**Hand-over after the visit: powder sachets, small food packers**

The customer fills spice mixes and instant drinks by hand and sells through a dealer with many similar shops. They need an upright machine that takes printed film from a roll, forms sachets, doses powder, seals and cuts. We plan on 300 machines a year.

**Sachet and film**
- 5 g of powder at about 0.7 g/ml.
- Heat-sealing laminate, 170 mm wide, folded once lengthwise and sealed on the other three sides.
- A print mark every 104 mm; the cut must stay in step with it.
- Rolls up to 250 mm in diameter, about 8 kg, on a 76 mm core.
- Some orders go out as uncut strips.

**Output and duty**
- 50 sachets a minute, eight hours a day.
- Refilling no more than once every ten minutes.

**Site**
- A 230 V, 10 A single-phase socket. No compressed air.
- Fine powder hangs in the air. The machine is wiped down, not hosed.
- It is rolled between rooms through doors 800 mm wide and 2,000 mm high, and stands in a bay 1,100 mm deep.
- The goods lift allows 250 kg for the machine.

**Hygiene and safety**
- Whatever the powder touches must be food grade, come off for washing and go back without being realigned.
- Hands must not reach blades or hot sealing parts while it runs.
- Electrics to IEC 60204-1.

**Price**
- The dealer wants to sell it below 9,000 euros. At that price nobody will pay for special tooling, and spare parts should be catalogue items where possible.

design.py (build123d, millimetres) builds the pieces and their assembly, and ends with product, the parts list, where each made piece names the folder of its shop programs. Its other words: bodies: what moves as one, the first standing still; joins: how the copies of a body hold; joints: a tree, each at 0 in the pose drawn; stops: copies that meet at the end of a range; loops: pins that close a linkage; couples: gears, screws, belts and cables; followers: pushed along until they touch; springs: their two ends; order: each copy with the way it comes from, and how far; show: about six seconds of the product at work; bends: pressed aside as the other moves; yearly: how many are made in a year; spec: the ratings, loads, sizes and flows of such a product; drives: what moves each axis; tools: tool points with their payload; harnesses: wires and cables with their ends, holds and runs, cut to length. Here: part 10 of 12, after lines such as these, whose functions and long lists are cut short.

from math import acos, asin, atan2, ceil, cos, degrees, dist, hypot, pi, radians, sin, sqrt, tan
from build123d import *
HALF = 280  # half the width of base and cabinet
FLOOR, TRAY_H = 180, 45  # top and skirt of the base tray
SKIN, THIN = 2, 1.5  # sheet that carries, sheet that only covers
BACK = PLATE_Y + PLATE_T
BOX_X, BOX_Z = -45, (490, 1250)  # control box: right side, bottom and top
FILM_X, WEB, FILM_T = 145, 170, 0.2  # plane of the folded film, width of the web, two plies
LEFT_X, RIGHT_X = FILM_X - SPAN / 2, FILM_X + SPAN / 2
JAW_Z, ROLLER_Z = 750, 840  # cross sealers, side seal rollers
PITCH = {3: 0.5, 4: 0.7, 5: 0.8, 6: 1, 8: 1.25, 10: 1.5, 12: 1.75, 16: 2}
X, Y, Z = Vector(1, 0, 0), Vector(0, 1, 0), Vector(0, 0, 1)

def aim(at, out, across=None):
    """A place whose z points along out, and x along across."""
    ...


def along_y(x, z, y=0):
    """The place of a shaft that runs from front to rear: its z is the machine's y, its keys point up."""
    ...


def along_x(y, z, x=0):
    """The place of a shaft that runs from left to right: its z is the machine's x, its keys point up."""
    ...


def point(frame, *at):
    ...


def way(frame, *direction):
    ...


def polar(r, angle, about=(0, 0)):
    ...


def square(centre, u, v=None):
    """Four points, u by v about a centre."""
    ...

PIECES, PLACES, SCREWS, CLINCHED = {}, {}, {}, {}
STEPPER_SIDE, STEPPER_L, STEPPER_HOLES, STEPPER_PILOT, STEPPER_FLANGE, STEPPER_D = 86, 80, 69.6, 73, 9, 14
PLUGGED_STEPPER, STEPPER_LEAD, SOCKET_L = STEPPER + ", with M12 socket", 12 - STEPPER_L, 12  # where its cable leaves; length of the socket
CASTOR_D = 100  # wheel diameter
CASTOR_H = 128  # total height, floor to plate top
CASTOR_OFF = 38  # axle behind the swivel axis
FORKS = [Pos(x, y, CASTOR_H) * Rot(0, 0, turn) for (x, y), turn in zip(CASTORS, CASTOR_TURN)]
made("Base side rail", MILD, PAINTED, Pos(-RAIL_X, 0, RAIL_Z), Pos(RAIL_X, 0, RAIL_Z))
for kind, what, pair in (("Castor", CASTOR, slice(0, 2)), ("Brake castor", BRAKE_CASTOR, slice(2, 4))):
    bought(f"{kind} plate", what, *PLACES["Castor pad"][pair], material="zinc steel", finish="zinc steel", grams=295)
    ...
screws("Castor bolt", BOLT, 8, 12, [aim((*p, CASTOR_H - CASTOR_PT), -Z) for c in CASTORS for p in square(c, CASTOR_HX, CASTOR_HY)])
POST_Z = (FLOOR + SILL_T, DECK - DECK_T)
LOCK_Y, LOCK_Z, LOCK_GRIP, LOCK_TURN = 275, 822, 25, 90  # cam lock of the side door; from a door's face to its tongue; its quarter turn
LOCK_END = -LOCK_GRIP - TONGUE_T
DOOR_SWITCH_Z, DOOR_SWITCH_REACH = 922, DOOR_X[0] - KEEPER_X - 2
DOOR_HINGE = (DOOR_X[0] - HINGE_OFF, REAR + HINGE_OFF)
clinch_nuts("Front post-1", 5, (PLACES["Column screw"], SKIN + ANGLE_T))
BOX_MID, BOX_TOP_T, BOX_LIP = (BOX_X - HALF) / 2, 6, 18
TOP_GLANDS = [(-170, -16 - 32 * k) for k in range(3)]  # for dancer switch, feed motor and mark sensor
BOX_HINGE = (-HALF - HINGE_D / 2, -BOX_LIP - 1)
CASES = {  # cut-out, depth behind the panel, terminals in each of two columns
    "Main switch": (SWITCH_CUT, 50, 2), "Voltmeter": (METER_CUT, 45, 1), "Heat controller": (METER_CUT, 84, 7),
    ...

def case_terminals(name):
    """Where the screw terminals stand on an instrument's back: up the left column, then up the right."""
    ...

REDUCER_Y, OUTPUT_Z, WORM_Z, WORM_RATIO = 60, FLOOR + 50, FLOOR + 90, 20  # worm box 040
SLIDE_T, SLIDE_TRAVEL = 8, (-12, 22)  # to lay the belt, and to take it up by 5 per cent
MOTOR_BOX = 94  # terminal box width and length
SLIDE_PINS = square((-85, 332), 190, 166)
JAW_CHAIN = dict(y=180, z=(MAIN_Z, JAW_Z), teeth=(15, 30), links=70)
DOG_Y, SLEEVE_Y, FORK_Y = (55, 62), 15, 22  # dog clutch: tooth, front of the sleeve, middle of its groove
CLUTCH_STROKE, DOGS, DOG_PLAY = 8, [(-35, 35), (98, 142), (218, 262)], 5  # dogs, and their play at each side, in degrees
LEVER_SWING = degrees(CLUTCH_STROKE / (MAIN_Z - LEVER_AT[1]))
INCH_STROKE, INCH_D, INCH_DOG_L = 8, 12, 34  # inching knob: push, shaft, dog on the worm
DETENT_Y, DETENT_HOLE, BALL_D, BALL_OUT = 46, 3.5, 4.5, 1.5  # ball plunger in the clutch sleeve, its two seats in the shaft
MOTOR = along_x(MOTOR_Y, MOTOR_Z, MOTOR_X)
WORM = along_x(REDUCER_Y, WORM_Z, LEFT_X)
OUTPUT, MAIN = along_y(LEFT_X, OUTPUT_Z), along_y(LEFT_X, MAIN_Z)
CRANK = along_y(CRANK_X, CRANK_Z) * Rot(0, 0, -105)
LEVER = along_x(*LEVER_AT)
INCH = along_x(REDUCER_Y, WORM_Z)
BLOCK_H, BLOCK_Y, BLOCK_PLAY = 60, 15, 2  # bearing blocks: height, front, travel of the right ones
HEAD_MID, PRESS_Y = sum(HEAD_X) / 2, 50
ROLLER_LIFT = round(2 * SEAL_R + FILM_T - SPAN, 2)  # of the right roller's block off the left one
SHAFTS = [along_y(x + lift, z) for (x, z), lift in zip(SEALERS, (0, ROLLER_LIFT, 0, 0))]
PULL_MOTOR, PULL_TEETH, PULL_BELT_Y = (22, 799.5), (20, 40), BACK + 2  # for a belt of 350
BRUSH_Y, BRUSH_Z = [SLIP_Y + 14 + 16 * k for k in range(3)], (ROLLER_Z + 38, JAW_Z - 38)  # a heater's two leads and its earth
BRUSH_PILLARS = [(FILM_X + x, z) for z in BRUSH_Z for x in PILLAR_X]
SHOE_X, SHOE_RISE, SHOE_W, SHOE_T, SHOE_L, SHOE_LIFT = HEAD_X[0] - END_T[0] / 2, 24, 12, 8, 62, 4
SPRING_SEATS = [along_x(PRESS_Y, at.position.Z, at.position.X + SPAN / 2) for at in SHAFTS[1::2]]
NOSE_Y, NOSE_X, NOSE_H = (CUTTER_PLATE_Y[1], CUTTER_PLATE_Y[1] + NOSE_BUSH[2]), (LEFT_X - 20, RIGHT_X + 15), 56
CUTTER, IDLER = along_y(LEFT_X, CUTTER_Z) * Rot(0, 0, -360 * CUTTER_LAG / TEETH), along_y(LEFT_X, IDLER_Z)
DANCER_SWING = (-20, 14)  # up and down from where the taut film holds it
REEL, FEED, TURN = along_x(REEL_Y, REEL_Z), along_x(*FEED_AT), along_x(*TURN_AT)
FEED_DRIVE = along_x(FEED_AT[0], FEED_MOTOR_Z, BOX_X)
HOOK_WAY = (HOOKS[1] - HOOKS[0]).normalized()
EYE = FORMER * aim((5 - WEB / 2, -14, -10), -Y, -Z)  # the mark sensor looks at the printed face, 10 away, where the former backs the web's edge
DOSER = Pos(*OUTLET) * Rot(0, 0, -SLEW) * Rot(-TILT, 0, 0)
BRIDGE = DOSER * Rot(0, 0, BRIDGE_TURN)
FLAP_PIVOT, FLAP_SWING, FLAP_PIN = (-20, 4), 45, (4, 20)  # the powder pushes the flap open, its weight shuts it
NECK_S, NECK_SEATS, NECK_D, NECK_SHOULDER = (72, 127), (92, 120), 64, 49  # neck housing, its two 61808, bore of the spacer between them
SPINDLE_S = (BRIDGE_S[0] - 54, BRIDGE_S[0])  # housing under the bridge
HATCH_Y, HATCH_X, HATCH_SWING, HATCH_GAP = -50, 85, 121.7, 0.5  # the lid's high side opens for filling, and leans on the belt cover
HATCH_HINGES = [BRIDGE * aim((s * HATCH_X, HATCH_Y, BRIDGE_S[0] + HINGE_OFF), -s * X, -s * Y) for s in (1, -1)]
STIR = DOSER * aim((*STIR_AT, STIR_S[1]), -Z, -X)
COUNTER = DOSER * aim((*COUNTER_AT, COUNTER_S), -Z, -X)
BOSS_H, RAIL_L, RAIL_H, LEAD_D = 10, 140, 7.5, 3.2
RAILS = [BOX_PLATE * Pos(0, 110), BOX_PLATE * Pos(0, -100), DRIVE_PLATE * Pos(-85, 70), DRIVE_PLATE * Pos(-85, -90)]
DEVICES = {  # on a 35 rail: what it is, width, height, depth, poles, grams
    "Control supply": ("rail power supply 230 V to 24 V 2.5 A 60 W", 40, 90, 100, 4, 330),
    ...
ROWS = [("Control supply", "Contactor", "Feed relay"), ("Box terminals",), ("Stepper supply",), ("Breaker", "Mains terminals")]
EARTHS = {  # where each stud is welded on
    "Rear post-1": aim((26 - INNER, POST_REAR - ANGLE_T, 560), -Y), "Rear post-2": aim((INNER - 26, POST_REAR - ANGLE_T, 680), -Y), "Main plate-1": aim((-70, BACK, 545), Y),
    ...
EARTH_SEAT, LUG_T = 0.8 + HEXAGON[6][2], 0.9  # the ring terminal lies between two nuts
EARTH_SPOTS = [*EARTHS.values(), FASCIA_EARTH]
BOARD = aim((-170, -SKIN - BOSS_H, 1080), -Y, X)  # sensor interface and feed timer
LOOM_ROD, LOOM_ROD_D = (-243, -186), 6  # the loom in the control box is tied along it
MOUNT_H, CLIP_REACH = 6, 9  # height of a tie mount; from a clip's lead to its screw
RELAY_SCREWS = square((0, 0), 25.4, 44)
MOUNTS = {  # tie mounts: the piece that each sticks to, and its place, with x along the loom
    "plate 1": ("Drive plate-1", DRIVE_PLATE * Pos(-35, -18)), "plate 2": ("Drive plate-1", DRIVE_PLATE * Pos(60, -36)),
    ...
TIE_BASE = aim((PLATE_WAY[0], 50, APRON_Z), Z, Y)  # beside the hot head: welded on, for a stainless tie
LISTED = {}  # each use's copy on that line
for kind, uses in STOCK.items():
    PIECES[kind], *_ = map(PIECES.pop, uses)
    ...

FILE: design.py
# ================================================================ product
def copies(*names):
    """Every copy of the named pieces; a name with its number is that copy alone."""
    return [LISTED.get(copy, copy) for name in names for copy in ([f"{name}-{k + 1}" for k in range(len(PLACES[name]))] if name in PLACES else [name])]


def numbered(k, *names):
    return copies(*[f"{name}-{k}" for name in names])


def run_of(name, a, b):
    return [f"{name}-{k}" for k in range(a, b + 1)]


def pair(k, *names):
    """The two copies of each piece that belong to the kth shaft."""
    return numbered(2 * k - 1, *names) + numbered(2 * k, *names)


def rings_of(k, name="Slip ring"):
    """Supply, link and earth of the kth sealer shaft."""
    return run_of(name, 3 * k - 2, 3 * k)


def place_of(copy):
    name, _, k = copy.rpartition("-")
    return PLACES[name][int(k) - 1]


def joined(how, piece, *others):
    """Joins each copy of a piece to the others: to their only copy, or copy by copy."""
    ours = copies(piece)
    return [[ours[k * len(ours) // n], theirs[k * len(theirs) // n], how] for theirs in map(copies, others) for n in [max(len(ours), len(theirs))] for k in range(n)]


def joint(name, kind, frame, on="frame", **more):
    return {"name": name, "type": kind, "on": on, "moves": name, "at": list(frame.position), "axis": list(way(frame, 0, 0, 1)), **more}


def put(out, travel, *names, **more):
    return {"put": copies(*names), "from": list(out), "travel": travel, **more}


def first(*names):
    return {"put": copies(*names)}


def laid(*names):
    return {"put": copies(*names), "in_place": "threaded"}  # endless belts are slipped over their pulleys, seals bent into their seats


def fit(*names, side=1, travel=None):
    """Steps that bring screws, nuts and the like in along their own z."""
    steps = []
    for name in names:
        ways, piece = {}, name if name in PLACES else name.rpartition("-")[0]
        for copy in copies(name):
            ways.setdefault(tuple(round(side * v, 6) + 0 for v in way(place_of(copy), 0, 0, 1)), []).append(copy)
        steps += [put(out, travel or (SCREWS[piece][2] + 10 if piece in SCREWS else 30), *alike) for out, alike in ways.items()]
    return steps


def singly(name, **more):
    return fit(*copies(name), **more)


def clinch(*sheets):
    return fit(*[nut for sheet in copies(*sheets) for nut in CLINCHED[sheet]])


def unit(name, out, travel, *steps, **more):
    """A group that is built aside, and the step that brings it."""
    return [{"group": name, "steps": list(steps)}, put(out, travel, "@" + name, **more)]


def bearing_block_steps(k):
    """A sealer shaft in its block, with its heater."""
    shaft, n = ("Roller", k) if k < 3 else ("Jaw", k - 2)
    front, rear = pair(k, "Sealer bearing")
    return [first(f"Bearing block-{k}"), put(-Y, 30, front), put(Y, 30, rear), put(-Y, 240, f"{shaft} shaft-{n}"), put(Y, 160, f"Sealer clip-{k}"),
            put(-Y, 130, f"{shaft} heater-{n}"), *fit(f"Cartridge screw-{n}" if k < 3 else f"Heater screw-{n}")]


def rail_steps(k):
    """The devices of a mounting rail, between their two end stops."""
    return [put(way(RAILS[k - 1], 1, 0, 0), RAIL_L, name) for name in (f"End stop-{2 * k - 1}", *ROWS[k - 1], f"End stop-{2 * k}")]  # they snap on from the front


def cone_steps(k, out):
    return unit(f"cone {k}", out, 60, first(f"Core cone-{k}"), *fit(f"Reel wing-{k}", *pair(k, "Wing screw")))


def led(path, *names):
    """Steps that bring pieces one by one along several straight moves."""
    return [{"put": copies(name), "path": [list(move) for move in path]} for name in names]


def lock_steps(k, insert, out, *path):
    """path: the way of nut, tongue and screw, on from the lock's inner end."""
    return [put(out, 40, f"Door lock-{k}", insert), *led((LOCK_END * out, *path), f"Door lock nut-{k}"), *led((-10 * out, *path), *numbered(k, "Door tongue", "Door tongue screw"))]


def earthing(k):
    return numbered(k, "Earth stud", "Earth nut", "Earth lock nut")


UP_AUGER = way(DOSER, 0, 0, 1)
SEALER_NAMES = ("left roller", "right roller", "left jaws", "right jaws")
SHOE_NAMES, SHOE_COPIES = ("roller shoe", "jaw shoe"), copies("Sensor shoe", "Jaw shoe")
CASTOR_COPIES = [(f"{end} {side}", kind, k + 1) for end, kind in (("front", "Castor"), ("rear", "Brake castor")) for k, side in enumerate(("left", "right"))]

bodies = {
    "frame": ["Base tray-1"],
    **{f"{name} {part}": [f"{kind} {part}-{k}"] for name, kind, k in CASTOR_COPIES for part in ("fork", "wheel")},
    "side door": copies("Side door", "Rating plate", "Door hinge sleeve", "Door lock-1", "Door lock nut-1", "Door pull", "Door pull screw", *earthing(6)),
    "side latch": copies("Door lock knob-1", "Door tongue-1", "Door tongue screw-1"),
    "box door": copies("Box door", "Box hinge sleeve", "Door lock-2", "Door lock nut-2", *earthing(5)),
    "box latch": copies("Box lock insert-1", "Door tongue-2", "Door tongue screw-2"),
    "speed dial": copies("Speed pot shaft", "Speed knob"),
    "take-up": copies("Take-up screw", "Take-up washer", "Small clip-1", "Take-up hub", "Take-up handle"),
    "motor slide": copies("Motor slide", "Slide lug", "Motor", "Motor cowl", "Motor stud", "Motor nut"),
    "motor": copies("Motor shaft", "Motor pulley", "V-pulley screw-1"),
    "worm": copies("Reducer worm", "Worm pulley", "V-pulley screw-2", "Inching dog", "Hub screw-3"),
    "inching knob": copies("Inching shaft", "Inching knob", "Inching cap", "Knob screw"),
    "output": copies("Reducer wheel", "Output shaft", "Wheel key", "Sprocket key-1", "Output clip", "Output sprocket", "Sprocket screw-1"),
    "main shaft": copies("Main shaft", "Main clip", "Sprocket key-2", "Sprocket key-3", "Feather key", "Main sprocket", "Small sprocket", *pair(1, "Hub screw"), "Timing cam", "Cam screw"),
    "clutch gear": copies("Clutch gear", "Clutch bush"),
    "clutch": copies("Clutch sleeve", "Detent plunger"),
    "detent": copies("Detent ball"),
    "clutch lever": copies("Lever shaft", "Lever hub", "Lever rod", "Lever ball", "Small clip-2", "Washer M12-3", "Clutch fork", "Fork pin", "Fork screw"),
    "idler": copies("Idler gear", "Idler bush"),
    "cutter": copies("Cutter shaft", "Cutter gear", "Gear key-5", "Gear screw-5", "Rotary blade", "Rotary blade screw"),
    "roller pressure": ["Bearing block-2", *pair(2, "Sealer bearing")],
    "jaw pressure": ["Bearing block-4", *pair(4, "Sealer bearing")],
    "nose pressure": copies("Nose slide", "Nose bush-2", "Nose screw", "Nose washer"),
    **{name: numbered(k, "Sealer clip", "Sealer gear", "Gear key", "Gear screw", "Slip ring hub", "Slip ring screw") + rings_of(k) + rings_of(k, "Ring terminal") for k, name in enumerate(SEALER_NAMES, 1)},
    "pull motor": copies("Pull stepper shaft", "Pull pulley", "Pulley screw-1"),
    **{name: [shoe, *numbered(k, "Thermocouple", "Cut-out", "Shoe post")] for k, (name, shoe) in enumerate(zip(SHOE_NAMES, SHOE_COPIES), 1)},
    "reel": copies("Reel sleeve", "Reel bush", "Core cone", "Cone screw", "Reel wing", "Wing screw", "Film roll"),
    "feed roller": copies("Feed roller", "Feed sleeve", "Small clip-3", "Feed pulley-1", "Feed pulley screw-1"),
    "feed motor": copies("Feed motor shaft", "Feed pulley-2", "Feed pulley screw-2"),
    "turning roller": copies("Turning roller", "Turning bearing"),
    "dancer": copies("Dancer arm", "Dancer rod", "Dancer rod screw", "Dancer bush", "Tail post"),
    "hopper": copies("Hopper", "Hopper neck", "Belt ring", "Neck clip", "Neck seal"),
    "countershaft": copies("Countershaft", "Counter key", "Counter pulley", "Pulley screw-3", "Stir pulley-2", "Pulley screw-5"),
    "stir motor": copies("Stir motor shaft", "Stir pulley-1", "Pulley screw-2"),
    "auger": copies("Auger", "Auger rod", "Auger spindle", "Auger pin-1", "Small clip-6", "Auger pulley", "Auger pulley screw"),
    "auger motor": copies("Auger stepper shaft", "Stepper pulley", "Pulley screw-4"),
    "outlet flap": copies("Outlet flap", "Auger pin-2"),
    "hatch": copies("Hopper hatch", "Hatch hinge sleeve"),
    **{f"steady {k}": [f"Steady roller-{k}"] for k in (1, 2)},
}
for k in (1, 2):
    bodies[SEALER_NAMES[k - 1]] += numbered(k, "Roller shaft", "Side roller", "Roller key", "Roller screw", "Roller heater", "Cartridge screw")
    bodies[SEALER_NAMES[k + 1]] += numbered(k, "Jaw shaft", "Jaw heater", "Heater screw") + pair(k, "Jaw") + pair(2 * k - 1, "Jaw screw") + pair(2 * k, "Jaw screw")
bodies["left roller"] += copies("Roller pulley", "Pulley key", "Sprocket screw-2")
bodies["left jaws"] += copies("Jaw sprocket", "Phase screw")

joins = [
    # MIG in the mild steel frames, TIG in stainless
    *[[f"Base side rail-{i}", f"Base cross rail-{j}", "weld"] for i in (1, 2) for j in (1, 2)],
    *joined("weld", "Castor pad", "Base cross rail"), *[[f"Castor pad-{k + 1}", f"Base side rail-{k % 2 + 1}", "weld"] for k in range(4)],
    *joined("weld", "Bed plate", "Base side rail"),
    *joined("weld", "Sill", "Front post", "Rear post"), *joined("weld", "Deck", "Front post", "Rear post", "Door keeper"), *joined("weld", "Head rail", "Front post"),
    *joined("weld", "Apron", "Apron top", "Apron lug"), *joined("weld", "Apron top", "Tie base"), *joined("weld", "Front column", "Take-up boss", "Column rib"), *joined("weld", "Motor slide", "Slide lug"),
    *joined("weld", "Rear panel", "Door hinge pin"), *joined("weld", "Side door", "Door hinge sleeve"), *joined("weld", "Box door", "Box hinge sleeve"),
    *joined("weld", "Box shell", "Box back", "Box top", "Box bottom", "Box keeper-1", "Plate boss"), *joined("weld", "Box back", "Box top", "Box bottom", "Box keeper-2", "Box hinge pin", "Board boss"),
    *joined("weld", "Loom rod", "Box top", "Box bottom"), *[weld for k in (1, 2) for weld in joined("weld", f"Box keeper-{k}", "Box ledge")],
    *[[f"Earth stud-{k}", wall, "weld"] for k, wall in enumerate(EARTHS, 1)], *[[f"Drive plate stud-{k + 1}", ("Front post-1", "Rear post-1")[k // 2], "weld"] for k in range(4)],  # stud welds
    *joined("weld", "Fascia stud", "Fascia"), *joined("weld", "Lever hub", "Lever shaft", "Lever rod"),
    *joined("weld", "Left former", "Right former", "Left ear", "Collar bridge", "Fill spout"), *joined("weld", "Right former", "Right ear", "Collar bridge", "Fill spout"), *joined("weld", "Collar bridge", "Former collar"),
    *joined("weld", "Pedestal", "Pedestal foot", "Saddle", "Arm sleeve"), *joined("weld", "Strut", "Pedestal foot", "Saddle"), *joined("weld", "Neck arm", "Neck housing"), *joined("weld", "Auger", "Auger rod"),
    *joined("weld", "Hopper lid", "Hatch hinge pin"), *joined("weld", "Hopper hatch", "Hatch hinge sleeve"),
    *joined("weld", "Hopper", "Hopper neck", "Belt ring"), *joined("weld", "Auger tube", "Flap lug"), *joined("weld", "Hanger", "Saddle", "Stir plate"), *joined("weld", "Counter boss", "Stir plate"), *joined("weld", "Saddle", "Bridge pillar"),
    *joined("glue", "Feed sleeve", "Feed roller"), *joined("glue", "Rating plate", "Side door"), *joined("glue", "Name plate", "Box shell"),
    *joined("press", "Main bearing", "Main housing"), *joined("press", "Sealer bearing", "Bearing block"), *joined("press", "Cutter bearing", "Cutter flange"),
    *joined("press", "Mast", "Feed bearing", "Dancer stop"), *joined("press", "Turning bearing", "Turning roller"), *joined("press", "Neck bearing", "Neck housing"),
    *joined("press", "Neck seal", "Hopper neck"),  # it lies squeezed in its groove
    *joined("press", "Spindle housing", "Auger bearing", "Auger seal"), *joined("press", "Auger pin-1", "Auger spindle"), *joined("press", "Auger pin-2", "Outlet flap"), *joined("press", "Counter bush", "Counter boss"),
    *joined("press", "Clutch bush", "Clutch gear"), *joined("press", "Idler bush", "Idler gear"), *joined("press", "Reel bush", "Reel sleeve"), *joined("press", "Dancer bush", "Dancer arm"),
    ["Nose bush-1", "Nose block-1", "press"], ["Nose bush-2", "Nose slide-1", "press"], ["Jaw sprocket-1", "Jaw shaft-1", "clamp"],
    *joined("press", "Lever bush", "Lever bracket"), *joined("press", "Fork pin", "Clutch fork"), *joined("press", "Speed knob", "Speed pot shaft"),
    *joined("glue", "Slip ring", "Slip ring hub"), *joined("glue", "Neck spacer", "Neck housing"),  # with epoxy for 150 C; with retaining compound
    *[[nut, sheet, "press"] for sheet, nuts in CLINCHED.items() for nut in nuts],
    *joined("crimp", "Rivet nut", "Base cross rail"),  # upset behind the wall with a pulling tool
    ["Door seal-1", "Front post-2", "glue"], ["Door seal-2", "Rear post-2", "glue"], *joined("glue", "Box seal", "Box keeper", "Box ledge"),
    *[[f"Tie mount-{k}", wall, "glue"] for k, (wall, _) in enumerate(MOUNTS.values(), 1)],
    *joined("snap", "Fascia", "Main switch", "Voltmeter", "Heat controller", "Keypad", "Heat switch"), *joined("snap", "Mark controller", "Side fascia"),
    *joined("clamp", "End stop", "Mounting rail"),
    *[[f"Cable bush-{k}", f"{wall}-1", "press"] for k, wall in enumerate(("Main plate", "Saddle", "Top cover"), 1)], *joined("press", "Box back", "Box bush"),
    *joined("glue", "Voltmeter glass", "Voltmeter"), *joined("glue", "Heat display", "Heat controller"), *joined("press", "Voltmeter screw", "Voltmeter"), *joined("press", "Terminal cover", "Terminal block"),
]

joints = [
    *[joint(f"{name} fork", "hinge", at) for (name, _, _), at in zip(CASTOR_COPIES, FORKS)],
    *[joint(f"{name} wheel", "hinge", at * aim((-CASTOR_OFF, 0, CASTOR_D / 2 - CASTOR_H), Y), f"{name} fork") for (name, _, _), at in zip(CASTOR_COPIES, FORKS)],
    joint("side door", "hinge", PLACES["Door hinge pin"][0], range=[0, 205], after={"side latch": LOCK_TURN}, lifts_off=True, holds_by="hand"),
    joint("side latch", "hinge", PLACES["Door lock"][0], "side door", range=[0, LOCK_TURN], holds_by=["Door lock knob-1", "Door lock-1"]),
    joint("box door", "hinge", PLACES["Box hinge pin"][0], range=[-175, 0], after={"box latch": LOCK_TURN}, lifts_off=True, holds_by="hand"),
    joint("box latch", "hinge", PLACES["Door lock"][1], "box door", range=[0, LOCK_TURN], holds_by=["Box lock insert-1", "Door lock-2"]),
    joint("speed dial", "hinge", PLACES["Speed pot"][0], range=[-150, 150]),
    joint("take-up", "hinge", CRANK, range=[-360 * t / PITCH[12] for t in SLIDE_TRAVEL[::-1]]),
    joint("motor slide", "slide", along_y(*SLIDE_PINS[0][:1], FLOOR, SLIDE_PINS[0][1]), range=list(SLIDE_TRAVEL)),
    joint("motor", "hinge", MOTOR, "motor slide"),
    joint("worm", "hinge", WORM),
    joint("inching knob", "turn-slide", INCH * Pos(0, 0, HALF), range=[-INCH_STROKE, 0]),  # pushed in, it turns the worm by the dog
    joint("output", "hinge", PLACES["Reducer wheel"][0]),
    joint("main shaft", "hinge", MAIN * Pos(0, 0, BACK)),
    joint("clutch", "slide", MAIN * Pos(0, 0, FORK_Y), "main shaft", range=[-CLUTCH_STROKE, 0], holds_by=["Detent ball-1", "Main shaft-1"]),
    joint("detent", "slide", PLACES["Detent ball"][0], "clutch", range=[-BALL_OUT, 0]),
    joint("clutch lever", "hinge", LEVER * Pos(0, 0, HALF), range=[0, LEVER_SWING]),
    joint("clutch gear", "hinge", PLACES["Clutch gear"][0]),
    joint("idler", "hinge", PLACES["Idler gear"][0]),
    joint("cutter", "hinge", CUTTER),
    joint("roller pressure", "slide", SPRING_SEATS[0], range=[-FILM_T, BLOCK_PLAY - ROLLER_LIFT]),  # at 0 it rests on the film
    joint("jaw pressure", "slide", SPRING_SEATS[1], range=[0, BLOCK_PLAY]),  # each time the jaws pass, the film between them lifts it by 0.2
    joint("nose pressure", "slide", along_x(sum(NOSE_Y) / 2, JAW_Z, FILM_X), range=[0, BLOCK_PLAY]),
    *[joint(name, "hinge", at * Pos(0, 0, PRESS_Y), on) for name, at, on in zip(SEALER_NAMES, SHAFTS, ("frame", "roller pressure", "frame", "jaw pressure"))],
    joint("pull motor", "hinge", PLACES["Pull stepper"][0]),
    *[joint(name, "hinge", at, range=[-SHOE_LIFT, 0]) for name, at in zip(SHOE_NAMES, PLACES["Shoe screw"])],
    joint("reel", "hinge", REEL * Pos(0, 0, FILM_X), holds_by=["Brake washer-1", "Reel sleeve-1"]),
    joint("feed roller", "hinge", FEED * Pos(0, 0, BOX_X)),
    joint("feed motor", "hinge", FEED_DRIVE),
    joint("turning roller", "hinge", TURN * Pos(0, 0, FILM_X)),
    joint("dancer", "hinge", PLACES["Dancer pin"][0], range=list(DANCER_SWING), holds_by="load"),
    joint("hopper", "hinge", DOSER * Pos(0, 0, NECK_S[1])),
    joint("countershaft", "hinge", PLACES["Counter boss"][0]),
    joint("stir motor", "hinge", STIR * Rot(180, 0, 0)),
    joint("auger", "hinge", DOSER * Pos(0, 0, SPINDLE_S[1])),
    joint("auger motor", "hinge", PLACES["Auger stepper"][0]),
    joint("outlet flap", "hinge", DOSER * aim((0, *FLAP_PIVOT), -X), range=[0, FLAP_SWING], holds_by="load"),
    joint("hatch", "hinge", HATCH_HINGES[0], range=[0, HATCH_SWING], holds_by="hand"),
    *[joint(f"steady {k}", "hinge", at) for k, at in enumerate(PLACES["Steady roller"], 1)],
]


def couple(follows, drive, follower, driver, **more):
    return {"follows": follows, "drive": drive, "between": [copies(follower)[0], copies(driver)[0]], **more}


couples = [
    couple("output", "main shaft", "Output sprocket", "Main sprocket", belt="Drive chain-1", ratio=1),
    couple("worm", "output", "Reducer worm", "Reducer wheel", ratio=-WORM_RATIO, unit=True),  # a right-hand worm over its wheel
    couple("motor", "worm", "Motor pulley", "Worm pulley", belt="V-belt-1"),
    couple("clutch gear", "main shaft", "Clutch gear", "Clutch sleeve", ratio=1),  # only while the dogs are in
    couple("idler", "clutch gear", "Idler gear", "Clutch gear", ratio=-1),
    couple("clutch", "clutch lever", "Clutch sleeve", "Fork pin", ratio=-CLUTCH_STROKE / LEVER_SWING),
    couple("cutter", "idler", "Cutter gear", "Idler gear", ratio=-1),
    couple("left jaws", "main shaft", "Jaw sprocket", "Small sprocket", belt="Jaw chain-1", ratio=JAW_CHAIN["teeth"][0] / JAW_CHAIN["teeth"][1]),
    couple("right jaws", "left jaws", "Sealer gear-4", "Sealer gear-3", ratio=-1),
    couple("right roller", "left roller", "Sealer gear-2", "Sealer gear-1", ratio=-1),
    couple("pull motor", "left roller", "Pull pulley", "Roller pulley", belt="Pull belt-1", ratio=PULL_TEETH[1] / PULL_TEETH[0]),
    couple("feed motor", "feed roller", "Feed pulley-2", "Feed pulley-1", belt="Feed belt-1"),
    couple("countershaft", "hopper", "Stir pulley-2", "Belt ring", belt="Round belt-1"),
    *[couple(f"steady {k}", "hopper", f"Steady roller-{k}", "Belt ring", friction=True) for k in (1, 2)],
    couple("stir motor", "countershaft", "Stir pulley", "Counter pulley", belt="Stir belt-1"),
    couple("auger motor", "auger", "Stepper pulley", "Auger pulley", belt="Auger belt-1"),
    couple("motor slide", "take-up", "Slide lug", "Take-up screw", ratio=-PITCH[12] / 360),
]

order = [
    # base and frame
    first("Base cross rail"), put(Z, 60, "Base side rail"), put(Z, 30, "Bed plate"), put(-Z, 30, "Castor pad"), *fit("Rivet nut"), put(Z, 60, "Base tray"), *fit("Tray screw"),
    *[put(-Z, 30, *numbered(k, f"{kind} plate", f"{kind} fork", f"{kind} wheel")) for _, kind, k in CASTOR_COPIES],
    *[step for k, (u, v) in enumerate(square((0, 0), 48, 36) * 4, 1) for step in led([(0, 0, -13), (u, v, 0), (0, 0, -130)], f"Castor bolt-{k}")],
    *unit(
        "frame", Z, 60, first("Sill"), put(Z, 30, "Front post", "Rear post"), *clinch("Front post-1", "Rear post"), put(-Y, 60, "Head rail"), put(Z, 30, "Deck"), put(-Z, 30, "Door keeper"),
        *fit("Drive plate stud", *earthing(1), *earthing(2), travel=120),
    ),
    *fit("Sill screw"), *fit(*run_of("Tie mount", 9, 11), *run_of("Tie mount", 13, 15), travel=120),
    # motor and reducer
    *unit("motor slide", Z, 60, first("Motor slide"), put(Z, 30, "Slide lug"), *fit("Motor stud")), *fit("Slide pin"),
    put(-Y, 60, "Take-up screw"), put(-Y, 80, "Small clip-1"), put(-Y, 80, "Take-up washer"),
    put(Z, 60, "Motor", "Motor cowl", "Motor shaft"), *singly("Motor nut", travel=8.5), put(X, 40, "Motor pulley"), *fit("V-pulley screw-1"),
    put(Z, 60, "Reducer", "Reducer worm", "Reducer wheel"), *singly("Reducer screw", travel=17),
    put(-X, 40, "Worm pulley"), put(X, 40, "Inching dog"), *fit("V-pulley screw-2", "Hub screw-3"), laid("V-belt"),
    *unit("output shaft", Y, 90, first("Output shaft"), put(Z, 15, "Wheel key", "Sprocket key-1"), put(Y, 30, "Output sprocket"), *fit("Sprocket screw-1")), put(-Y, 15, "Output clip"),
    # the main plate with shafts, clutch and sealing head
    *unit(
        "main plate", -Y, 200, first("Main plate"), *fit(*earthing(3), "Cable bush-1"),
        *unit("main shaft", Y, 130, first("Main housing"), put(-Y, 20, "Main bearing-1"), put(Y, 20, "Main bearing-2"), put(Y, 150, "Main shaft"), put(-Y, 100, "Main clip-1"), put(Y, 120, "Main clip-2")),
        *fit("Main housing screw"),
        *unit("clutch gear", -Y, 100, first("Clutch gear"), put(Y, 40, "Clutch bush")), put(-Y, 70, "Main clip-3"), put(Z, 15, "Feather key", "Sprocket key-2"), put(-Y, 70, "Clutch sleeve"), put(-Y, 15, "Main clip-4"),
        put(-Z, 30, "Detent plunger", "Detent ball"),
        *unit("idler", -Y, 50, first("Idler gear"), put(-Y, 40, "Idler bush")), *fit("Idler pin", "Idler nut", travel=55),
        put(Y, 110, "Main sprocket"), put(Z, 15, "Sprocket key-3"), put(Y, 80, "Small sprocket"), *fit(*pair(1, "Hub screw")), put(Y, 60, "Timing cam-1"), put(Y, 40, "Timing cam-2"), *fit("Cam screw"),
        put(Y, 150, "Cam bracket"), *fit("Cam bracket screw"), put(-X, 30, "Cam switch"), put(-Y, 30, "Lever bracket"), *fit("Lever bracket screw"),
        *unit("rear flange", Y, 30, first("Cutter flange-2"), put(-Y, 20, "Cutter bearing-2")), *fit(*run_of("Flange screw", 4, 6)),
        *unit("cutter shaft", -Y, 60, first("Cutter shaft"), put(way(CUTTER, 1, 0, 0), 15, "Gear key-5"), put(Y, 60, "Cutter gear"), *fit("Gear screw-5")),
        *unit(
            "sealing head", -Y, 160, first("Left end plate"), put(X, 30, "Outer guide rail", "Middle guide rail"), *fit("Left end screw"),
            *[step for k in (1, 3, 2, 4) for step in unit(SEALER_NAMES[k - 1], X, 150, *bearing_block_steps(k))],
            *fit("Block screw"), put(X, 30, "Right end plate"), *fit("Right end screw"), *fit("Pressure spring", "Jaw spring", "Spring cup", "Cup nut", travel=50),
            put(-Y, 200, *SHOE_COPIES), *fit("Shoe screw", "Thermocouple", "Cut-out", "Shoe post", "Rail post"), put(-Y, 200, "Shoe spring-1"),
            put(Z, 15, "Roller key"), put(-Y, 50, "Side roller-1"), put(-Y, 50, "Side roller-2"), *fit("Roller screw"),
            put(-Y, 170, "Jaw"), *fit("Jaw screw", travel=13), put(-Z, 40, "Shoe spring-2"),
        ),
        *fit("Guide rail screw"),
        *unit("pull motor", -Y, 60, first("Pull plate"), put(-Y, 60, "Pull stepper", "Pull stepper shaft"), *fit("Pull stepper screw"), put(Y, 40, "Pull pulley"), *fit("Pulley screw-1")),
        *fit("Pull plate washer", "Pull plate screw"),
        put(Z, 15, "Pulley key"), put(Y, 140, "Roller pulley"), *fit("Sprocket screw-2"), laid("Pull belt"),
        put(Z, 15, *run_of("Gear key", 1, 4)), put(Y, 110, "Sealer gear-1", "Sealer gear-3"), put(Y, 110, "Sealer gear-2", "Sealer gear-4"), *fit(*run_of("Gear screw", 1, 4)),
        put(Y, 85, "Jaw sprocket"), *fit("Phase screw"),
        *[step for k in (1, 2, 3, 4) for step in unit(f"slip rings {k}", Y, 65, first(f"Slip ring hub-{k}"), *[put(Y, 50, ring) for ring in rings_of(k)])], *fit("Slip ring screw", "Ring terminal"),
        *fit("Brush pillar"), put(Y, 70, "Ring shield"), put(Y, 60, "Brush bar"), *fit("Brush bar screw", *pair(1, "Cover spacer")),
        put(Y, 80, "Ring cover"), *fit("Ring cover screw"), put(-Y, 30, "Post foot"), *fit("Post foot screw"),
    ),
    *singly("Plate screw", travel=60), *fit(*pair(1, "Washer M12"), "Plate bolt", "Plate nut", "Brush"), laid("Drive chain"), laid("Jaw chain"),
    *[step for k in (1, 2) for step in unit(f"rider {k}", -X, 30, first(f"Rider bracket-{k}"), put(X, 20, f"Chain rider-{k}"), *fit(*pair(k, "Rider screw")))], *fit("Rider washer", "Rider bracket screw"),
    # front sheets, lever, knobs and cutter
    *unit("column", -Y, 150, first("Front column"), put(-Y, 20, "Take-up boss"), put(Z, 680, "Column rib-1"), put(Z, 30, "Column rib-2"), *clinch("Front column")),
    *fit(*run_of("Apron screw", 5, 7), "Column screw"), put(-Y, 40, "Take-up hub"), *fit("Take-up handle"),
    *unit("fork", X, 20, first("Clutch fork"), put(-X, 20, "Fork pin")),
    *unit("apron", -Y, 330, first("Apron"), put(Y, 30, "Apron lug"), put(Z, 260, "Apron top"), *fit("Tie base"), *clinch("Apron", "Apron top")), *fit(*run_of("Apron screw", 1, 4)),
    put(X, 100, "Lever bush"), put(-Z, 40, "Washer M12-3"), *unit("lever", X, 210, first("Lever shaft"), *fit("Lever hub", "Lever rod")),
    put(-Z, 40, "Small clip-2"), *led((way(PLACES["Fork screw"][0], 0, 0, 40), 40 * X, 520 * Y), "Fork screw"), *fit("Lever ball"),
    *unit("inching shaft", X, 90, first("Inching housing"), put(-X, 150, "Inching shaft")), *fit("Inching screw"), *fit("Inching spring", "Inching knob", "Inching cap", travel=60), *fit("Knob screw"),
    put(way(CUTTER, 0, 1, 0), 20, "Rotary blade"), *fit("Rotary blade screw", travel=40), put(-Y, 30, "Terminal block", "Terminal cover"), *fit("Terminal screw"),
    *unit("knife bar", -Y, 300, first("Knife bar"), put(Z, 40, "Fixed blade"), *fit("Fixed blade screw", "Jack screw", "Knife ramp", "Ramp screw")), put(-Y, 130, "Tie rod"), *fit("Cutter bar screw"),
    *unit(
        "jaw noses", -Y, 30, first("Nose block"), put(X, 20, "Nose slide"), put(-Y, 20, "Nose bush"), *fit("Nose spring", "Nose washer", "Nose screw"),
    ),
    put(-Y, 50, "Cutter plate"), *fit("Cutter plate screw", "Nose block screw"),
    *unit("front flange", -Y, 30, first("Cutter flange-1"), put(Y, 20, "Cutter bearing-1")), *fit(*run_of("Flange screw", 1, 3)),
    *fit("Lead clip", "Lead clip screw", travel=15), put(-Y, 30, "Chute"), *fit("Chute screw"),
    # control box
    *unit(
        "box", -Y, 60, first("Box shell"), *clinch("Box shell"), *fit("Plate boss"), put(Y, 30, "Box back"), put(-Z, 30, "Box bottom"), put(-X, 60, "Loom rod"), put(Z, 30, "Box top"),
        *led((40 * Y, -40 * X), "Box keeper-1"), *led((-40 * Y, -40 * X), "Box keeper-2"), put(-X, 40, "Box ledge"), put(-X, 30, "Box hinge pin"),
        *led((-40 * Y, -200 * X), "Board boss"),
    ),
    *led((-50 * Y, -220 * X), "Box bolt"), *led((30 * Z, -200 * X), *earthing(7)), *fit(*earthing(4), "Box bush"), laid("Box seal"),
    *[step for nut in copies("Box nut") for step in led((65 * Y, Vector(BOX_MID, SKIN, 700) - place_of(nut).position, 200 * Y), nut)],  # through the main plate's window
    put(X, 20, "Name plate"), *fit("Sensor gland", travel=12), *fit("Gland nut-2", travel=150),
    *fit("Top gland", "Tie mount-8"), *led((-40 * Y, -220 * X), "Tie mount-16"),
    *unit(
        "box plate", -X, 260, first("Box plate"), *fit("Mounting rail-1", "Mounting rail-2", *pair(1, "Rail screw"), *pair(2, "Rail screw"), "Heater relay", *run_of("Device screw", 1, 4)),
        *rail_steps(1), *rail_steps(2),
    ),
    *fit("Box plate screw", "Tie mount-12", travel=230), *led((30 * Z, 60 * Y, -220 * X), "Tie mount-5"), *led((-40 * Y, -200 * X), "Interface board", "Board screw"),
    *unit("box door", Z, 20, first("Box door"), put(-X, 20, "Box hinge sleeve"), *fit(*earthing(5)), turn={"at": [*BOX_HINGE, 0], "axis": [0, 0, 1], "angle": -90}), *lock_steps(2, "Box lock insert", -X, 22 * X, -100 * Y),
    *unit(
        "side fascia", X, 80, first("Side fascia"), put(X, 70, "Mark controller", "Mark controller window"),
        put(-X, 30, "Speed pot", "Speed pot shaft"), *fit("Speed pot nut", "Speed knob"),
    ),
    *fit("Side fascia screw"),
    *unit(
        "fascia", -Y, 110, first("Fascia"), *fit("Fascia stud", *numbered(len(EARTH_SPOTS), "Earth nut", "Earth lock nut")),
        *fit("Stop button", "Start button", "Fuse holder", "Heat switch", travel=50), *fit("Button nut", "Fuse nut", side=-1, travel=50),
        put(-Y, 70, "Main switch", "Main switch face"), put(-Y, 70, "Voltmeter", "Voltmeter glass", "Voltmeter screw"),
        *[put(-Y, 100, *numbered(k, "Heat controller", "Heat display")) for k in (1, 2)], put(-Y, 100, "Keypad", "Keypad foil", "Keypad display", "Keypad keys"),
    ),
    *fit("Fascia screw"),
    # drive plate, panels and door
    {"group": "drive plate", "steps": [
        first("Drive plate"), *fit("Mounting rail-3", "Mounting rail-4", *pair(3, "Rail screw"), *pair(4, "Rail screw")), *rail_steps(3), *rail_steps(4),
        *fit("Inverter", "Stepper driver", *run_of("Device screw", 5, 12)),
    ]},
    *led((45 * X, 420 * Y), "@drive plate"), *fit("Drive plate nut", travel=200), *fit("Door switch", side=-1), *fit(*run_of("Tie mount", 1, 4), travel=200),
    put(-X, 40, "Left panel"), *fit(*run_of("Panel screw", 1, 6)), put(X, 20, "Door seal"),
    *unit("rear panel", Y, 40, first("Rear panel"), put(Y, 20, "Door hinge pin"), *fit("Mains gland", "Gland nut-1", "Cabinet fan", "Fan filter", "Fan screw")), *fit(*run_of("Panel screw", 7, 12)),
    *unit(
        "side door", Z, 20, first("Side door"), put(-X, 20, "Door hinge sleeve"), *fit(*earthing(6)), put(X, 20, "Rating plate", "Door pull"), *fit("Door pull screw"),
        turn={"at": [*DOOR_HINGE, 0], "axis": [0, 0, 1], "angle": 90},
    ),
    *lock_steps(1, "Door lock knob", X, 50 * Y, -240 * X, 220 * Z),
    put(Z, 50, "Top cover"), *fit(*run_of("Panel screw", 13, 16), "Cable bush-3"),
    # doser
    *unit(
        "pedestal", Z, 40, first("Pedestal foot"), put(Z, 30, "Pedestal", "Strut"), *fit("Arm sleeve", side=-1, travel=90), put(UP_AUGER, 30, "Saddle"),
        *fit("Hanger", "Stir plate", side=-1), *fit("Bridge pillar", "Counter boss", "Counter bush", travel=60),
        *fit("Steady post", "Steady washer", "Steady screw", "Steady roller", "Steady pin", travel=40),
    ),
    *fit("Pedestal screw", "Cable bush-2", "Tie mount-7"),
    *unit(
        "hopper", way(DOSER, 1, 0, 0), 300, first("Neck housing"), put(Y, 30, "Neck arm"), put(UP_AUGER, 35, "Neck spacer"), put(-UP_AUGER, 35, "Neck bearing-1"), put(UP_AUGER, 20, "Neck bearing-2"),
        *unit("cone", UP_AUGER, 60, first("Hopper"), put(-UP_AUGER, 300, "Belt ring"), put(-UP_AUGER, 20, "Hopper neck")),
        laid("Neck seal"), *fit("Neck clip", side=-1, travel=60),
        *unit("outlet", -UP_AUGER, 60, first("Auger tube"), put(way(DOSER, 0, -1, 0), 20, "Flap lug"), put(-UP_AUGER, 20, "Outlet flap"), *fit("Auger pin-2")), *fit("Tube knob"),
    ),
    *fit("Arm bolt"), *fit("Arm washer", "Arm nut", travel=22),
    put(UP_AUGER, 50, "Stir motor", "Stir motor shaft"), *singly("Stir motor screw"), *fit("Stir pulley-1", "Pulley screw-2"),
    *unit("countershaft", UP_AUGER, 90, first("Countershaft"), put(way(COUNTER, 1, 0, 0), 15, "Counter key-2"), put(UP_AUGER, 30, "Stir pulley-2"), *fit("Pulley screw-5")),
    put(way(COUNTER, 1, 0, 0), 15, "Counter key-1"), *fit("Counter pulley", "Pulley screw-3"), laid("Stir belt"), laid("Round belt"),
    *fit(*pair(3, "Cover spacer"), "Stir cover", travel=35), *fit("Stir cover screw"), *led((way(DOSER, -1, -1, 0) * 60,), "Pulley hood"), *fit("Hood screw", "Tie mount-18"),
    *unit(
        "bridge", UP_AUGER, 600, first("Bridge"),
        *unit("lid", -UP_AUGER, 20, first("Hopper lid"), put(UP_AUGER, 20, "Hopper hatch"), put(UP_AUGER, 20, "Hatch hinge sleeve"), *fit("Hatch hinge pin", side=-1)),
        *unit(
            "auger spindle", -UP_AUGER, 60, first("Spindle housing"), put(-UP_AUGER, 30, "Auger bearing-1"), put(UP_AUGER, 20, "Auger bearing-2"), put(-UP_AUGER, 20, "Auger seal"),
            put(-UP_AUGER, 110, "Auger spindle"), put(UP_AUGER, 50, "Small clip-6"),
        ),
        *fit("Spindle housing screw"), put(-UP_AUGER, 30, "Scraper"), *fit("Scraper screw"), *unit("auger", -UP_AUGER, 40, first("Auger rod"), put(-UP_AUGER, 20, "Auger")), *fit("Auger pin-1"),
        *fit("Auger pulley", "Auger pulley screw", "Motor stool", "Stool washer", "Stool screw"),
        *unit("auger motor", UP_AUGER, 60, first("Auger stepper", "Auger stepper shaft"), put(-UP_AUGER, 30, "Stepper pulley"), *fit("Pulley screw-4")), laid("Auger belt"), *singly("Auger stepper screw", travel=90),
        *fit(*pair(2, "Cover spacer"), "Belt cover", travel=40), *fit("Belt cover screw"),
    ),
    *fit("Bridge washer", "Bridge screw"),
    # former
    put(Z, 40, "Former post"), *fit("Post screw"), put(Z, 240, "Post clamp-1", "Post clamp-2"), put(Z, 50, "Post clamp-3", "Post clamp-4"), *fit("Clamp screw"),
    {"group": "former", "steps": [first("Left former"), put(X, 30, "Right former"), put(Z, 60, "Fill spout"), put(Y, 30, "Left ear", "Right ear", "Collar bridge"), put(-Y, 120, "Former collar")]},
    *led((-10 * Y - 15 * Z, -70 * Y), "@former"), *fit("Former knob-1", "Former knob-2"),
    # unwinder and film
    put(Z, 30, "Mast foot"), *fit("Mast foot screw"), put(Z, 30, "Mast"), *fit("Mast screw", "Tie mount-6", "Tie mount-17"),
    put(-X, 20, "Feed bearing-1"), put(X, 20, "Feed bearing-2"), put(X, 60, "Feed roller"), put(X, 250, "Feed sleeve"), put(-X, 30, "Small clip-3"),
    put(X, 50, "Feed motor", "Feed motor shaft"), *fit("Feed motor screw"),
    *unit("feed belt", -X, 30, first("Feed pulley"), laid("Feed belt")), *fit("Feed pulley screw", "Feed guard", *pair(2, "Guard screw")),
    put(X, 20, "Dancer stop"), put(-X, 30, "Dancer switch"),
    *unit("dancer", X, 30, first("Dancer arm"), put(X, 20, "Dancer bush", "Dancer rod"), *fit("Dancer rod screw", "Tail post")), *fit("Dancer pin", "Anchor post"), put(HOOK_WAY.cross(X), 30, "Dancer spring"),
    *fit("Guide rod-1", "Turning axle"), put(X, 340, "Small clip-4"),
    *unit("turning roller", X, 340, first("Turning roller"), put(-X, 20, "Turning bearing-1"), put(X, 20, "Turning bearing-2")), *fit("Small clip-5"),
    *unit("mark sensor", X, 30, first("Guide rod-2"), put(-X, 160, "Eye holder"), put(way(EYE, 1, 0, 0), 20, "Mark sensor"), *fit("Sensor screw", "Holder screw")), *fit("Rod screw"),
    put(X, 50, "Reel spindle"), *fit("Spindle nut"), put(X, 380, "Reel collar-1"),
    *unit(
        "reel", X, 380, first("Reel sleeve"), *fit("Reel bush", travel=50),
        *cone_steps(1, -X), put(X, 220, "Film roll"), *cone_steps(2, X), *fit("Cone screw"),
    ),
    *fit("Brake washer", "Brake spring", "Reel collar-2", travel=140), *fit("Collar screw"),
    laid("Film"), put(-Y, 80, "Film strap"), *fit("Former knob-3", "Former knob-4"), put(-Y, 200, "Guard"), *fit(*pair(1, "Guard screw")),
]

# Supplies: mains 230 V 7 A by the rear gland, through breaker and main switch to four fuses.
#   Fuse 1, T2 A: roller heaters 2 x 150 W; fuse 2, T3.15 A: jaw heaters 2 x 250 W; each by a pole of the contactor, its heat switch, solid state relay, cut-out, brushes and slip rings.
#   Left and right heater lie in series, so that neither heats without the other, and the sensor and cut-out on the left shaft answer for both.
#   Fuse 3, T6.3 A, then the contactor: inverter (motor 370 W), stir motor 60 W, feed relay (motor 15 W), and 48 V 5 A for both stepper drivers and the cabinet fan.
#   Both gearmotors carry their own run capacitors.
#   Fuse 4, T2 A: voltmeter, heat controllers, and 24 V 2.5 A for keypad, mark controller with its sensor, and interface board.
# The board passes both cam switches on to the keypad, which steps the drivers, and times the feed relay from the dancer switch.
# Start button, stop button and door switch hold the contactor: when it drops, drives, heaters and brushes are dead.
# The keypad's run contact starts the inverter, and the speed pot sets it; its stop key lets the bag finish, and stops at the home cam with the jaws open.
# While the jaws are shut the keypad steps the film at their speed, and makes up the bag's length in between.
# Frame, main plate, control box, fascia and both doors are earthed, each by a stud of its own; the heaters in the sealer shafts by a third slip ring.
# The thermocouples reach the heat controllers by the terminal block on the apron and the white cable.
PROBE_NETS = [("roller K+", "green"), ("roller K-", "white"), ("jaw K+", "brown"), ("jaw K-", "grey")]
HEATER_AMPS = {"ROLLER": 1.3, "JAW": 2.2}


def end(copy, by, at, out, **more):
    """A harness end, given in the coordinates of its piece."""
    frame = place_of(copy)
    return {"on": copy, "by": by, "at": list(point(frame, *at)), "out": list(way(frame, *out)), "row": list(way(frame, 1, 0, 0)), **more}


def motor_cable(name, after, kind, d, nets, amps, source, motor, *run, **holds):
    cores = [[f"{name} {net}" if net != "PE" else net, str(k), str(k), colour, amps] for k, (net, colour) in enumerate(nets, 1)]
    return {
        "name": f"{name} cable", "after": after, "ends": {"source": source, "motor": motor}, "holds": holds,
        "runs": [["source", *[stop if isinstance(stop, (str, int)) else list(stop) for stop in run], "motor"]],
        "cables": [{"kind": kind, "d": d, "from": "source", "to": "motor", "cores": cores}],
    }


def through_bush(k, side=0):
    """Two points that lead a cable through a bush toward its collar."""
    return [point(PLACES["Cable bush"][k - 1], side, 0, z) for z in (-22, 16)]


def in_gland(copy):
    return {"by": copy, "at": list(point(place_of(copy), 0, 0, 10)), "along": list(way(place_of(copy), 0, 0, 1))}


def on_mount(name, d):
    """A tie round a bundle of diameter d."""
    at = MOUNTS[name][1]
    return {"tie": f"Tie mount-{list(MOUNTS).index(name) + 1}", "at": list(point(at, 0, 0, MOUNT_H + d / 2)), "along": list(way(at, 1, 0, 0))}


THREE_PHASE = [("U", "brown"), ("V", "black"), ("W", "grey"), ("PE", "green-yellow")]
ONE_PHASE = [("L", "brown"), ("N", "blue"), ("PE", "green-yellow")]
TWO_COILS = [("A+", "red"), ("A-", "green"), ("B+", "yellow"), ("B-", "blue")]
harnesses = [
    motor_cable(
        "Main motor", "Drive plate nut-1", "4x0.75 screened cable", 7.4, THREE_PHASE, 2,
        end("Inverter-1", "ferrule", (0, -60, 98), -Y, pitch=7.5), end("Motor-1", "lead", (-77.6, MOTOR_BOX / 2 + 3, 157.5), Y),
        380, (-130, 365, 660), (-160, 450, 590), "post", 345, (-215, 480, 400), (-70, 470, 385), post=on_mount("post", 7.4),
    ),
    motor_cable(
        "Pull stepper", "Drive plate nut-1", "4x0.75 cable", 6.4, TWO_COILS, 4.2,
        end("Stepper driver-2", "ferrule", (13, -37, 108), Z, row=list(Y), pitch=5), end("Pull stepper-1", "lead", (-STEPPER_SIDE / 2, 0, STEPPER_LEAD), -X, row=list(X)),
        520, (-70, 400, 668), (-5, 270, 700), *through_bush(1),
    ),
    motor_cable(
        "Auger stepper", LISTED["Bridge screw-1"], "4x1 cable", 7, TWO_COILS, 4.2,  # it is unplugged to lift bridge and auger out for cleaning
        end("Stepper driver-1", "ferrule", (13, -37, 108), Z, row=list(Z), pitch=5),
        end("Auger stepper-1", "M12 power", (-STEPPER_SIDE / 2 - SOCKET_L, 0, STEPPER_LEAD), -X, row=list(way(BRIDGE, 0, 1, 0)), exit=list(-UP_AUGER)),
        360, (-60, 420, 800), (0, 385, 940), "deck",
        840, (135, 350, 925), *through_bush(3, 4), *through_bush(2, 4), point(BRIDGE, -30, 225, 515), point(BRIDGE, -88, 205, 555), point(BRIDGE, -96, 184, 610), deck=on_mount("deck 1", 7),
    ),
    motor_cable(
        "Stir motor", LISTED["Bridge screw-1"], "3x0.75 cable", 6, ONE_PHASE, 0.4,
        end("Mains terminals-1", "ferrule", (18.2, 24, 22), Y, pitch=5.2), end("Stir motor-1", "lead", (92, 0, -112), X, row=list(way(STIR, 0, 1, 0))),
        475, (-200, 262, 725), (-80, 290, 800), (0, 300, 940), "deck",
        690, (130, 305, 925), *through_bush(3, -4), *through_bush(2, -4), point(DOSER, *polar(165, 125), 500), "saddle",
        140, "hood", 145, deck=on_mount("deck 2", 6), saddle=on_mount("saddle", 6), hood=on_mount("hood", 6),
    ),
    motor_cable(
        "Feed motor", "Feed motor screw-1", "3x0.75 cable", 5.7, ONE_PHASE, 0.2,
        end("Box terminals-1", "ferrule", (44.2, 24, 22), Y, pitch=5.2), end("Feed motor-1", "lead", (-38, -43, 22), -Y),
        585, (-150, -130, 730), (-190, -100, 880), (-110, -16, 1010), "back", 145, (*TOP_GLANDS[1], 1220), "gland",
        140, (-145, TOP_GLANDS[1][1], 1302), "top", 105, (-42, -66, 1263), "mast", 58,
        back=on_mount("box back", 5.7), gland=in_gland("Top gland-2"), top=on_mount("box top", 5.7), mast=on_mount("mast foot", 5.7),
    ),
    {
        "name": "Thermocouple leads",
        "after": "Chute-1",
        "ends": {
            "roller": end("Thermocouple-1", "lead", (0, 0, 12), Z),
            "jaw": end("Thermocouple-2", "lead", (0, 0, 12), Z),
            "block": end("Terminal block-1", "screw", (0, 21, 15), Y, pitch=7.4),
        },
        "holds": {f"clip {k}": {"by": f"Lead clip-{k}", "at": list(point(at, 0, 0, LEAD_D / 2 + 1)), "along": list(X)} for k, at in enumerate(PLACES["Lead clip"], 1)},
        "runs": [
            {"via": ["roller", 285, [66, -38, 864], [46, -45, 864], [19, -45, 845], [0, -38, 809], [-8, -5, 735], "clip 1"], "cover": "grey braid"},
            {"via": ["jaw", 170, [62, -34, 766], [15, -25, 745], [5, 0, 712], "clip 1"], "cover": "grey braid"},
            {"via": ["clip 1", 132, "clip 2", 75, "clip 3", 90, [264, 2, 715], [252, -12, 733], "block"], "cover": "grey braid"},
        ],
        "wires": [[net, f"{net.split()[0]}.{k % 2 + 1}", f"block.{k + 1}", f"AWG24 {colour} PTFE", 0.001] for k, (net, colour) in enumerate(PROBE_NETS)],
    },
    {
        "name": "Thermocouple cable",
        "after": "Tie mount-5",
        "ends": {"block": end("Terminal block-1", "screw", (0, -16, 26), Z, pitch=7.4), "box": end("Box terminals-1", "ferrule", (15.6, -24, 22), -Y, pitch=5.2)},
        "holds": {"plate": on_mount("box plate", 7), "bottom": on_mount("box bottom", 7), "gland": in_gland("Sensor gland-1")},
        "runs": [["box", 64, "plate", 72, "bottom", 148, [-108, -220, 535], [-97, -238, 573], "gland", 380, [81, -215, 581], [148, -175, 592], [200, -125, 613], [232, -75, 650], "block"]],
        "cables": [{"kind": "4x0.5 compensating cable, white", "d": 7, "colour": "white", "from": "box", "to": "block", "cores": [[net, str(k), str(k), colour, 0.001] for k, (net, colour) in enumerate(PROBE_NETS, 1)]}],
    },
]


def instrument(copy):
    name = copy.rpartition("-")[0]
    back = -CASES[name][1] - 4
    return end(copy, "ferrule", (0, 0, back), -Z, pins={str(k): list(point(place_of(copy), *at, back)) for k, at in enumerate(case_terminals(name), 1)})

def poles(name, side, start=1, count=None):
    """Terminals on the top (side 1) or the bottom (-1) of a rail device."""
    _, width, height, _, total, _ = DEVICES[name]
    spots = {str(k): ((k - (total + 1) / 2) * width / total, side * height / 2, 22) for k in range(start, start + (count or total))}
    middle = sum(map(Vector, spots.values()), Vector()) / len(spots)
    return end(f"{name}-1", "ferrule", middle, side * Y, pins={k: list(point(PLACES[name][0], *at)) for k, at in spots.items()})


def earth_lug(k, out, kind="Earth stud"):
    stud = PLACES[kind][k - 1]
    return {"on": f"{kind}-{k}", "by": "ring M6", "at": list(point(stud, 0, 0, EARTH_SEAT)), "out": list(out), "row": list(way(stud, 0, 0, 1))}


def brush_spade(k):
    """A fully insulated receptacle."""
    return end(f"Brush-{k}", "spade 4.8", (0, 0, 31), Z)


def dressed(start, *stops, length=0):
    """A run that is bent by hand along its points."""
    return {"via": [start, length, *map(list, stops[:-1]), stops[-1]], "dressed": True}


def chained(net, wire, amps, *pins):
    return [[net, a, b, wire, amps] for a, b in zip(pins, pins[1:])]


def cable(kind, source, load, amps, *cores):
    """Each core is its net, its pins at both ends and its colour."""
    return {"kind": kind, "from": source, "to": load, "cores": [[net, str(a), str(b), colour, amps] for net, a, b, colour in cores]}


def sensor_cable(source, load, supply, signal, **more):
    return {**cable("3x0.25 cable", source, load, 0.1, *zip((supply, signal, "0V"), (1, 2, 3), (1, 2, 3), ("brown", "black", "blue"))), **more}


TRUNK = [Vector(*LOOM_ROD, z) + Y * (LOOM_ROD_D + d) / 2 for z, d in ((570, 9), (650, 19), (760, 18), (850, 16), (950, 15), (1040, 9), (1130, 6))]  # ties: height and bundle diameter
LOOM_ENDS = {
    **{name: instrument(f"{name.capitalize()}-1") for name in ("main switch", "voltmeter", "keypad", "mark controller")},
    **{f"{name} {k}": instrument(f"{name.capitalize()}-{k}") for name in ("heat controller", "heat switch") for k in (1, 2)},
    **{name: end(f"{name.capitalize()} button-1", "ferrule", (0, 0, -42), -Z, pitch=10) for name in ("stop", "start")},
    **{f"fuse {k}": end(f"Fuse holder-{k}", "solder", (0, 0, -36), -Z, pitch=8) for k in (1, 2, 3, 4)},
    **{f"heater relay {k}": end(f"Heater relay-{k}", "ferrule", (0, 0, 26), Z, pins={str(n): list(point(at, *p, 26)) for n, p in enumerate(RELAY_SCREWS, 1)}) for k, at in enumerate(PLACES["Heater relay"], 1)},
    **{f"{name.lower()} {word}": poles(name, side) for name in ("Control supply", "Contactor", "Feed relay") for word, side in (("top", 1), ("bottom", -1))},
    "stepper supply top": poles("Stepper supply", 1, 1, 4), "stepper supply bottom": poles("Stepper supply", -1),
    "pot": end("Speed pot-1", "solder", (0, 0, -20), -Z, pitch=5),
    "box terminals": poles("Box terminals", 1, 1, 15), "earth terminal": poles("Box terminals", -1, 1, 1), "feed terminals": poles("Box terminals", -1, 18, 3),
    "breaker": poles("Breaker", 1), "mains terminals": poles("Mains terminals", 1, 1, 8), "stir terminals": poles("Mains terminals", -1, 9, 3),
    "inverter power": end("Inverter-1", "ferrule", (0, -60, 55), -Y, pitch=7.5), "inverter speed": end("Inverter-1", "ferrule", (-22, -60, 75), -Y, pitch=4),
    **{f"driver {k} {word}": end(f"Stepper driver-{k}", "ferrule", (13, v, 108), Z, row=list(way(at, 0, 1, 0)), pitch=5) for k, at in enumerate(PLACES["Stepper driver"], 1) for word, v in (("power", -15), ("signal", 35))},
    **{name: {"board": "Interface board-1", "ref": f"J{k}", "keyed": "label"} for k, name in enumerate(("board", "cam 1 plug", "cam 2 plug"), 1)},
    **{f"cam {k}": end(f"Cam switch-{k}", "lead", (0, 0, -28), -Z) for k in (1, 2)},
    "door switch": end("Door switch-1", "lead", (0, 0, DOOR_SWITCH_REACH - 45), -Z),
    **{f"cut-out {k}": end(f"Cut-out-{k}", "lead", (0, 6.5, 4), Y, fitted_in_place=True) for k in (1, 2)},
    **{f"brush {k}": brush_spade(k) for k in range(1, len(PLACES["Brush"]) + 1) if k % 3 != 2},
    "frame earth": earth_lug(1, Z), "head earth": earth_lug(3, Z), "box earth": earth_lug(4, Z), "fascia earth": earth_lug(1, Z, "Fascia stud"),
}


def off_trunk(k, side, name, *through, lead=25):
    """A branch that leaves the kth tie on the loom rod upward (side 1) or downward (-1), and comes straight onto its end."""
    target = LOOM_ENDS[name]
    last = [Vector(*target["at"]) + Vector(*target["out"]) * lead] if "at" in target else []
    return dressed(f"rod {k}", TRUNK[k - 1] + Z * side * lead, *through, *last, name)


def brush_runs(pillar, start, tie_z, z):
    """From the tie on a pillar: live to the left shaft's first brush, neutral to the right shaft's, and earth to the third of each."""
    first_y, _, earth_y = BRUSH_Y
    yield dressed(pillar, (50, 194, tie_z), (60, first_y, z), (LEFT_X, first_y, z), f"brush {start}")
    yield dressed(pillar, (50, 194, tie_z), (60, first_y - 8, z), (RIGHT_X, first_y, z), f"brush {start + 3}")
    yield dressed(pillar, (50, 194, tie_z), (60, earth_y, z), (LEFT_X, earth_y, z), f"brush {start + 2}")
    yield dressed(f"brush {start + 2}", (LEFT_X, earth_y, z), (RIGHT_X, earth_y, z), f"brush {start + 5}")


def heater_link(name, left, z):
    """From the left shaft's middle brush to the right shaft's."""
    return {
        "name": f"{name.capitalize()} heater link", "after": f"Brush-{left}", "ends": {"left": brush_spade(left), "right": brush_spade(left + 3)},
        "runs": [dressed("left", (LEFT_X, BRUSH_Y[1], z), (RIGHT_X, BRUSH_Y[1], z), "right")], "wires": chained(f"{name} LINK", HOT, HEATER_AMPS[name], "left.1", "right.1"),
    }


LIVE, NEUTRAL, EARTH, HOT = "0.75 mm2 brown", "0.75 mm2 blue", "1.5 mm2 green-yellow", "0.75 mm2 brown PTFE"
MAINS_L, MAINS_N, MAINS_AMPS = "1.5 mm2 brown", "1.5 mm2 blue", 7
PLUS, MINUS, SIGNAL = "AWG22 red", "AWG22 black", "AWG22 white"
OUTSIDE_CABLE_D, FAN_CABLE_D = 5.2, 4.8  # sensor cables on the unwinder; the fan's cable
BRUSH_WIRE_Z = (932, 658)
FAN_CABLE_Z = POST_Z[1] - MOUNT_H - FAN_CABLE_D / 2
loom = {
    "name": "Loom",
    "after": "Tie mount-4",
    "ends": LOOM_ENDS,
    "holds": {
        **{f"rod {k}": {"tie": "Loom rod-1", "at": list(at), "along": list(Z)} for k, at in enumerate(TRUNK, 1)},
        **{name: on_mount(name, d) for name, d in (("plate 1", 14), ("plate 2", 12), ("head 1", 10), ("head 2", 5))},
        "shoes": {"tie": "Tie base-1", "at": list(point(TIE_BASE, 0, 0, MOUNT_H + 3)), "along": list(Y)},
        "window": {"at": [-190, 120, 705], "along": list(Y)},
        **{name: {"tie": f"Brush pillar-{k}", "at": [BRUSH_PILLARS[0][0], 170, z], "along": list(Y)} for name, k, z in (("upper pillar", 1, BRUSH_Z[0] + 11), ("lower pillar", 3, BRUSH_Z[1] - 11))},
    },
    "runs": [
        *[dressed(f"rod {k}", f"rod {k + 1}") for k in range(1, len(TRUNK))],
        off_trunk(1, -1, "fuse 1", (-225, -178, 535)), *[off_trunk(1, -1, f"fuse {k}", (-215, -175, 540)) for k in (2, 3, 4)],
        *[off_trunk(1, -1, f"heat switch {k}", (-215, -178, 548)) for k in (1, 2)], off_trunk(1, -1, "feed terminals", (-81, -160, 548)),
        off_trunk(2, -1, "keypad", (-195, -105, 615), (BOX_MID, -90, 690), lead=40), off_trunk(3, -1, "box terminals", (-200, -90, 690)), off_trunk(3, 1, "box earth", (-235, -140, 790), (-225, -40, 745), lead=35),
        *[off_trunk(3, -1, f"heater relay {k}", (-190, y, 740)) for k, y in ((1, -68), (2, -150))],
        *[off_trunk(3, -1, f"{name} bottom", (-205, -160, 735), (-170, y, 756), lead=30) for name, y in (("control supply", -70), ("contactor", -112), ("feed relay", -142))], off_trunk(4, 1, "heat controller 2", (-220, -150, 870), (-190, -135, 805)),
        *[off_trunk(5, 1, f"{name} top", (-205, -150, 970), (-110, y, 915)) for name, y in (("control supply", -70), ("contactor", -112), ("feed relay", -142))], off_trunk(4, 1, "heat controller 1", (-200, -140, 895)),
        off_trunk(5, 1, "voltmeter"), off_trunk(5, 1, "pot", lead=50), off_trunk(6, 1, "main switch"), off_trunk(7, 1, "mark controller"), off_trunk(7, 1, "stop"), off_trunk(7, 1, "start"),
        off_trunk(1, -1, "earth terminal", (-81, -51, 545)), off_trunk(4, 1, "fascia earth", (-222, -178, 900), (-228, -240, 905), lead=35),
        *[off_trunk(5, 1, name, point(BOARD, u, -18, 60), lead=50) for name, u in (("board", -30), ("cam 1 plug", -5.5), ("cam 2 plug", 10.5))],
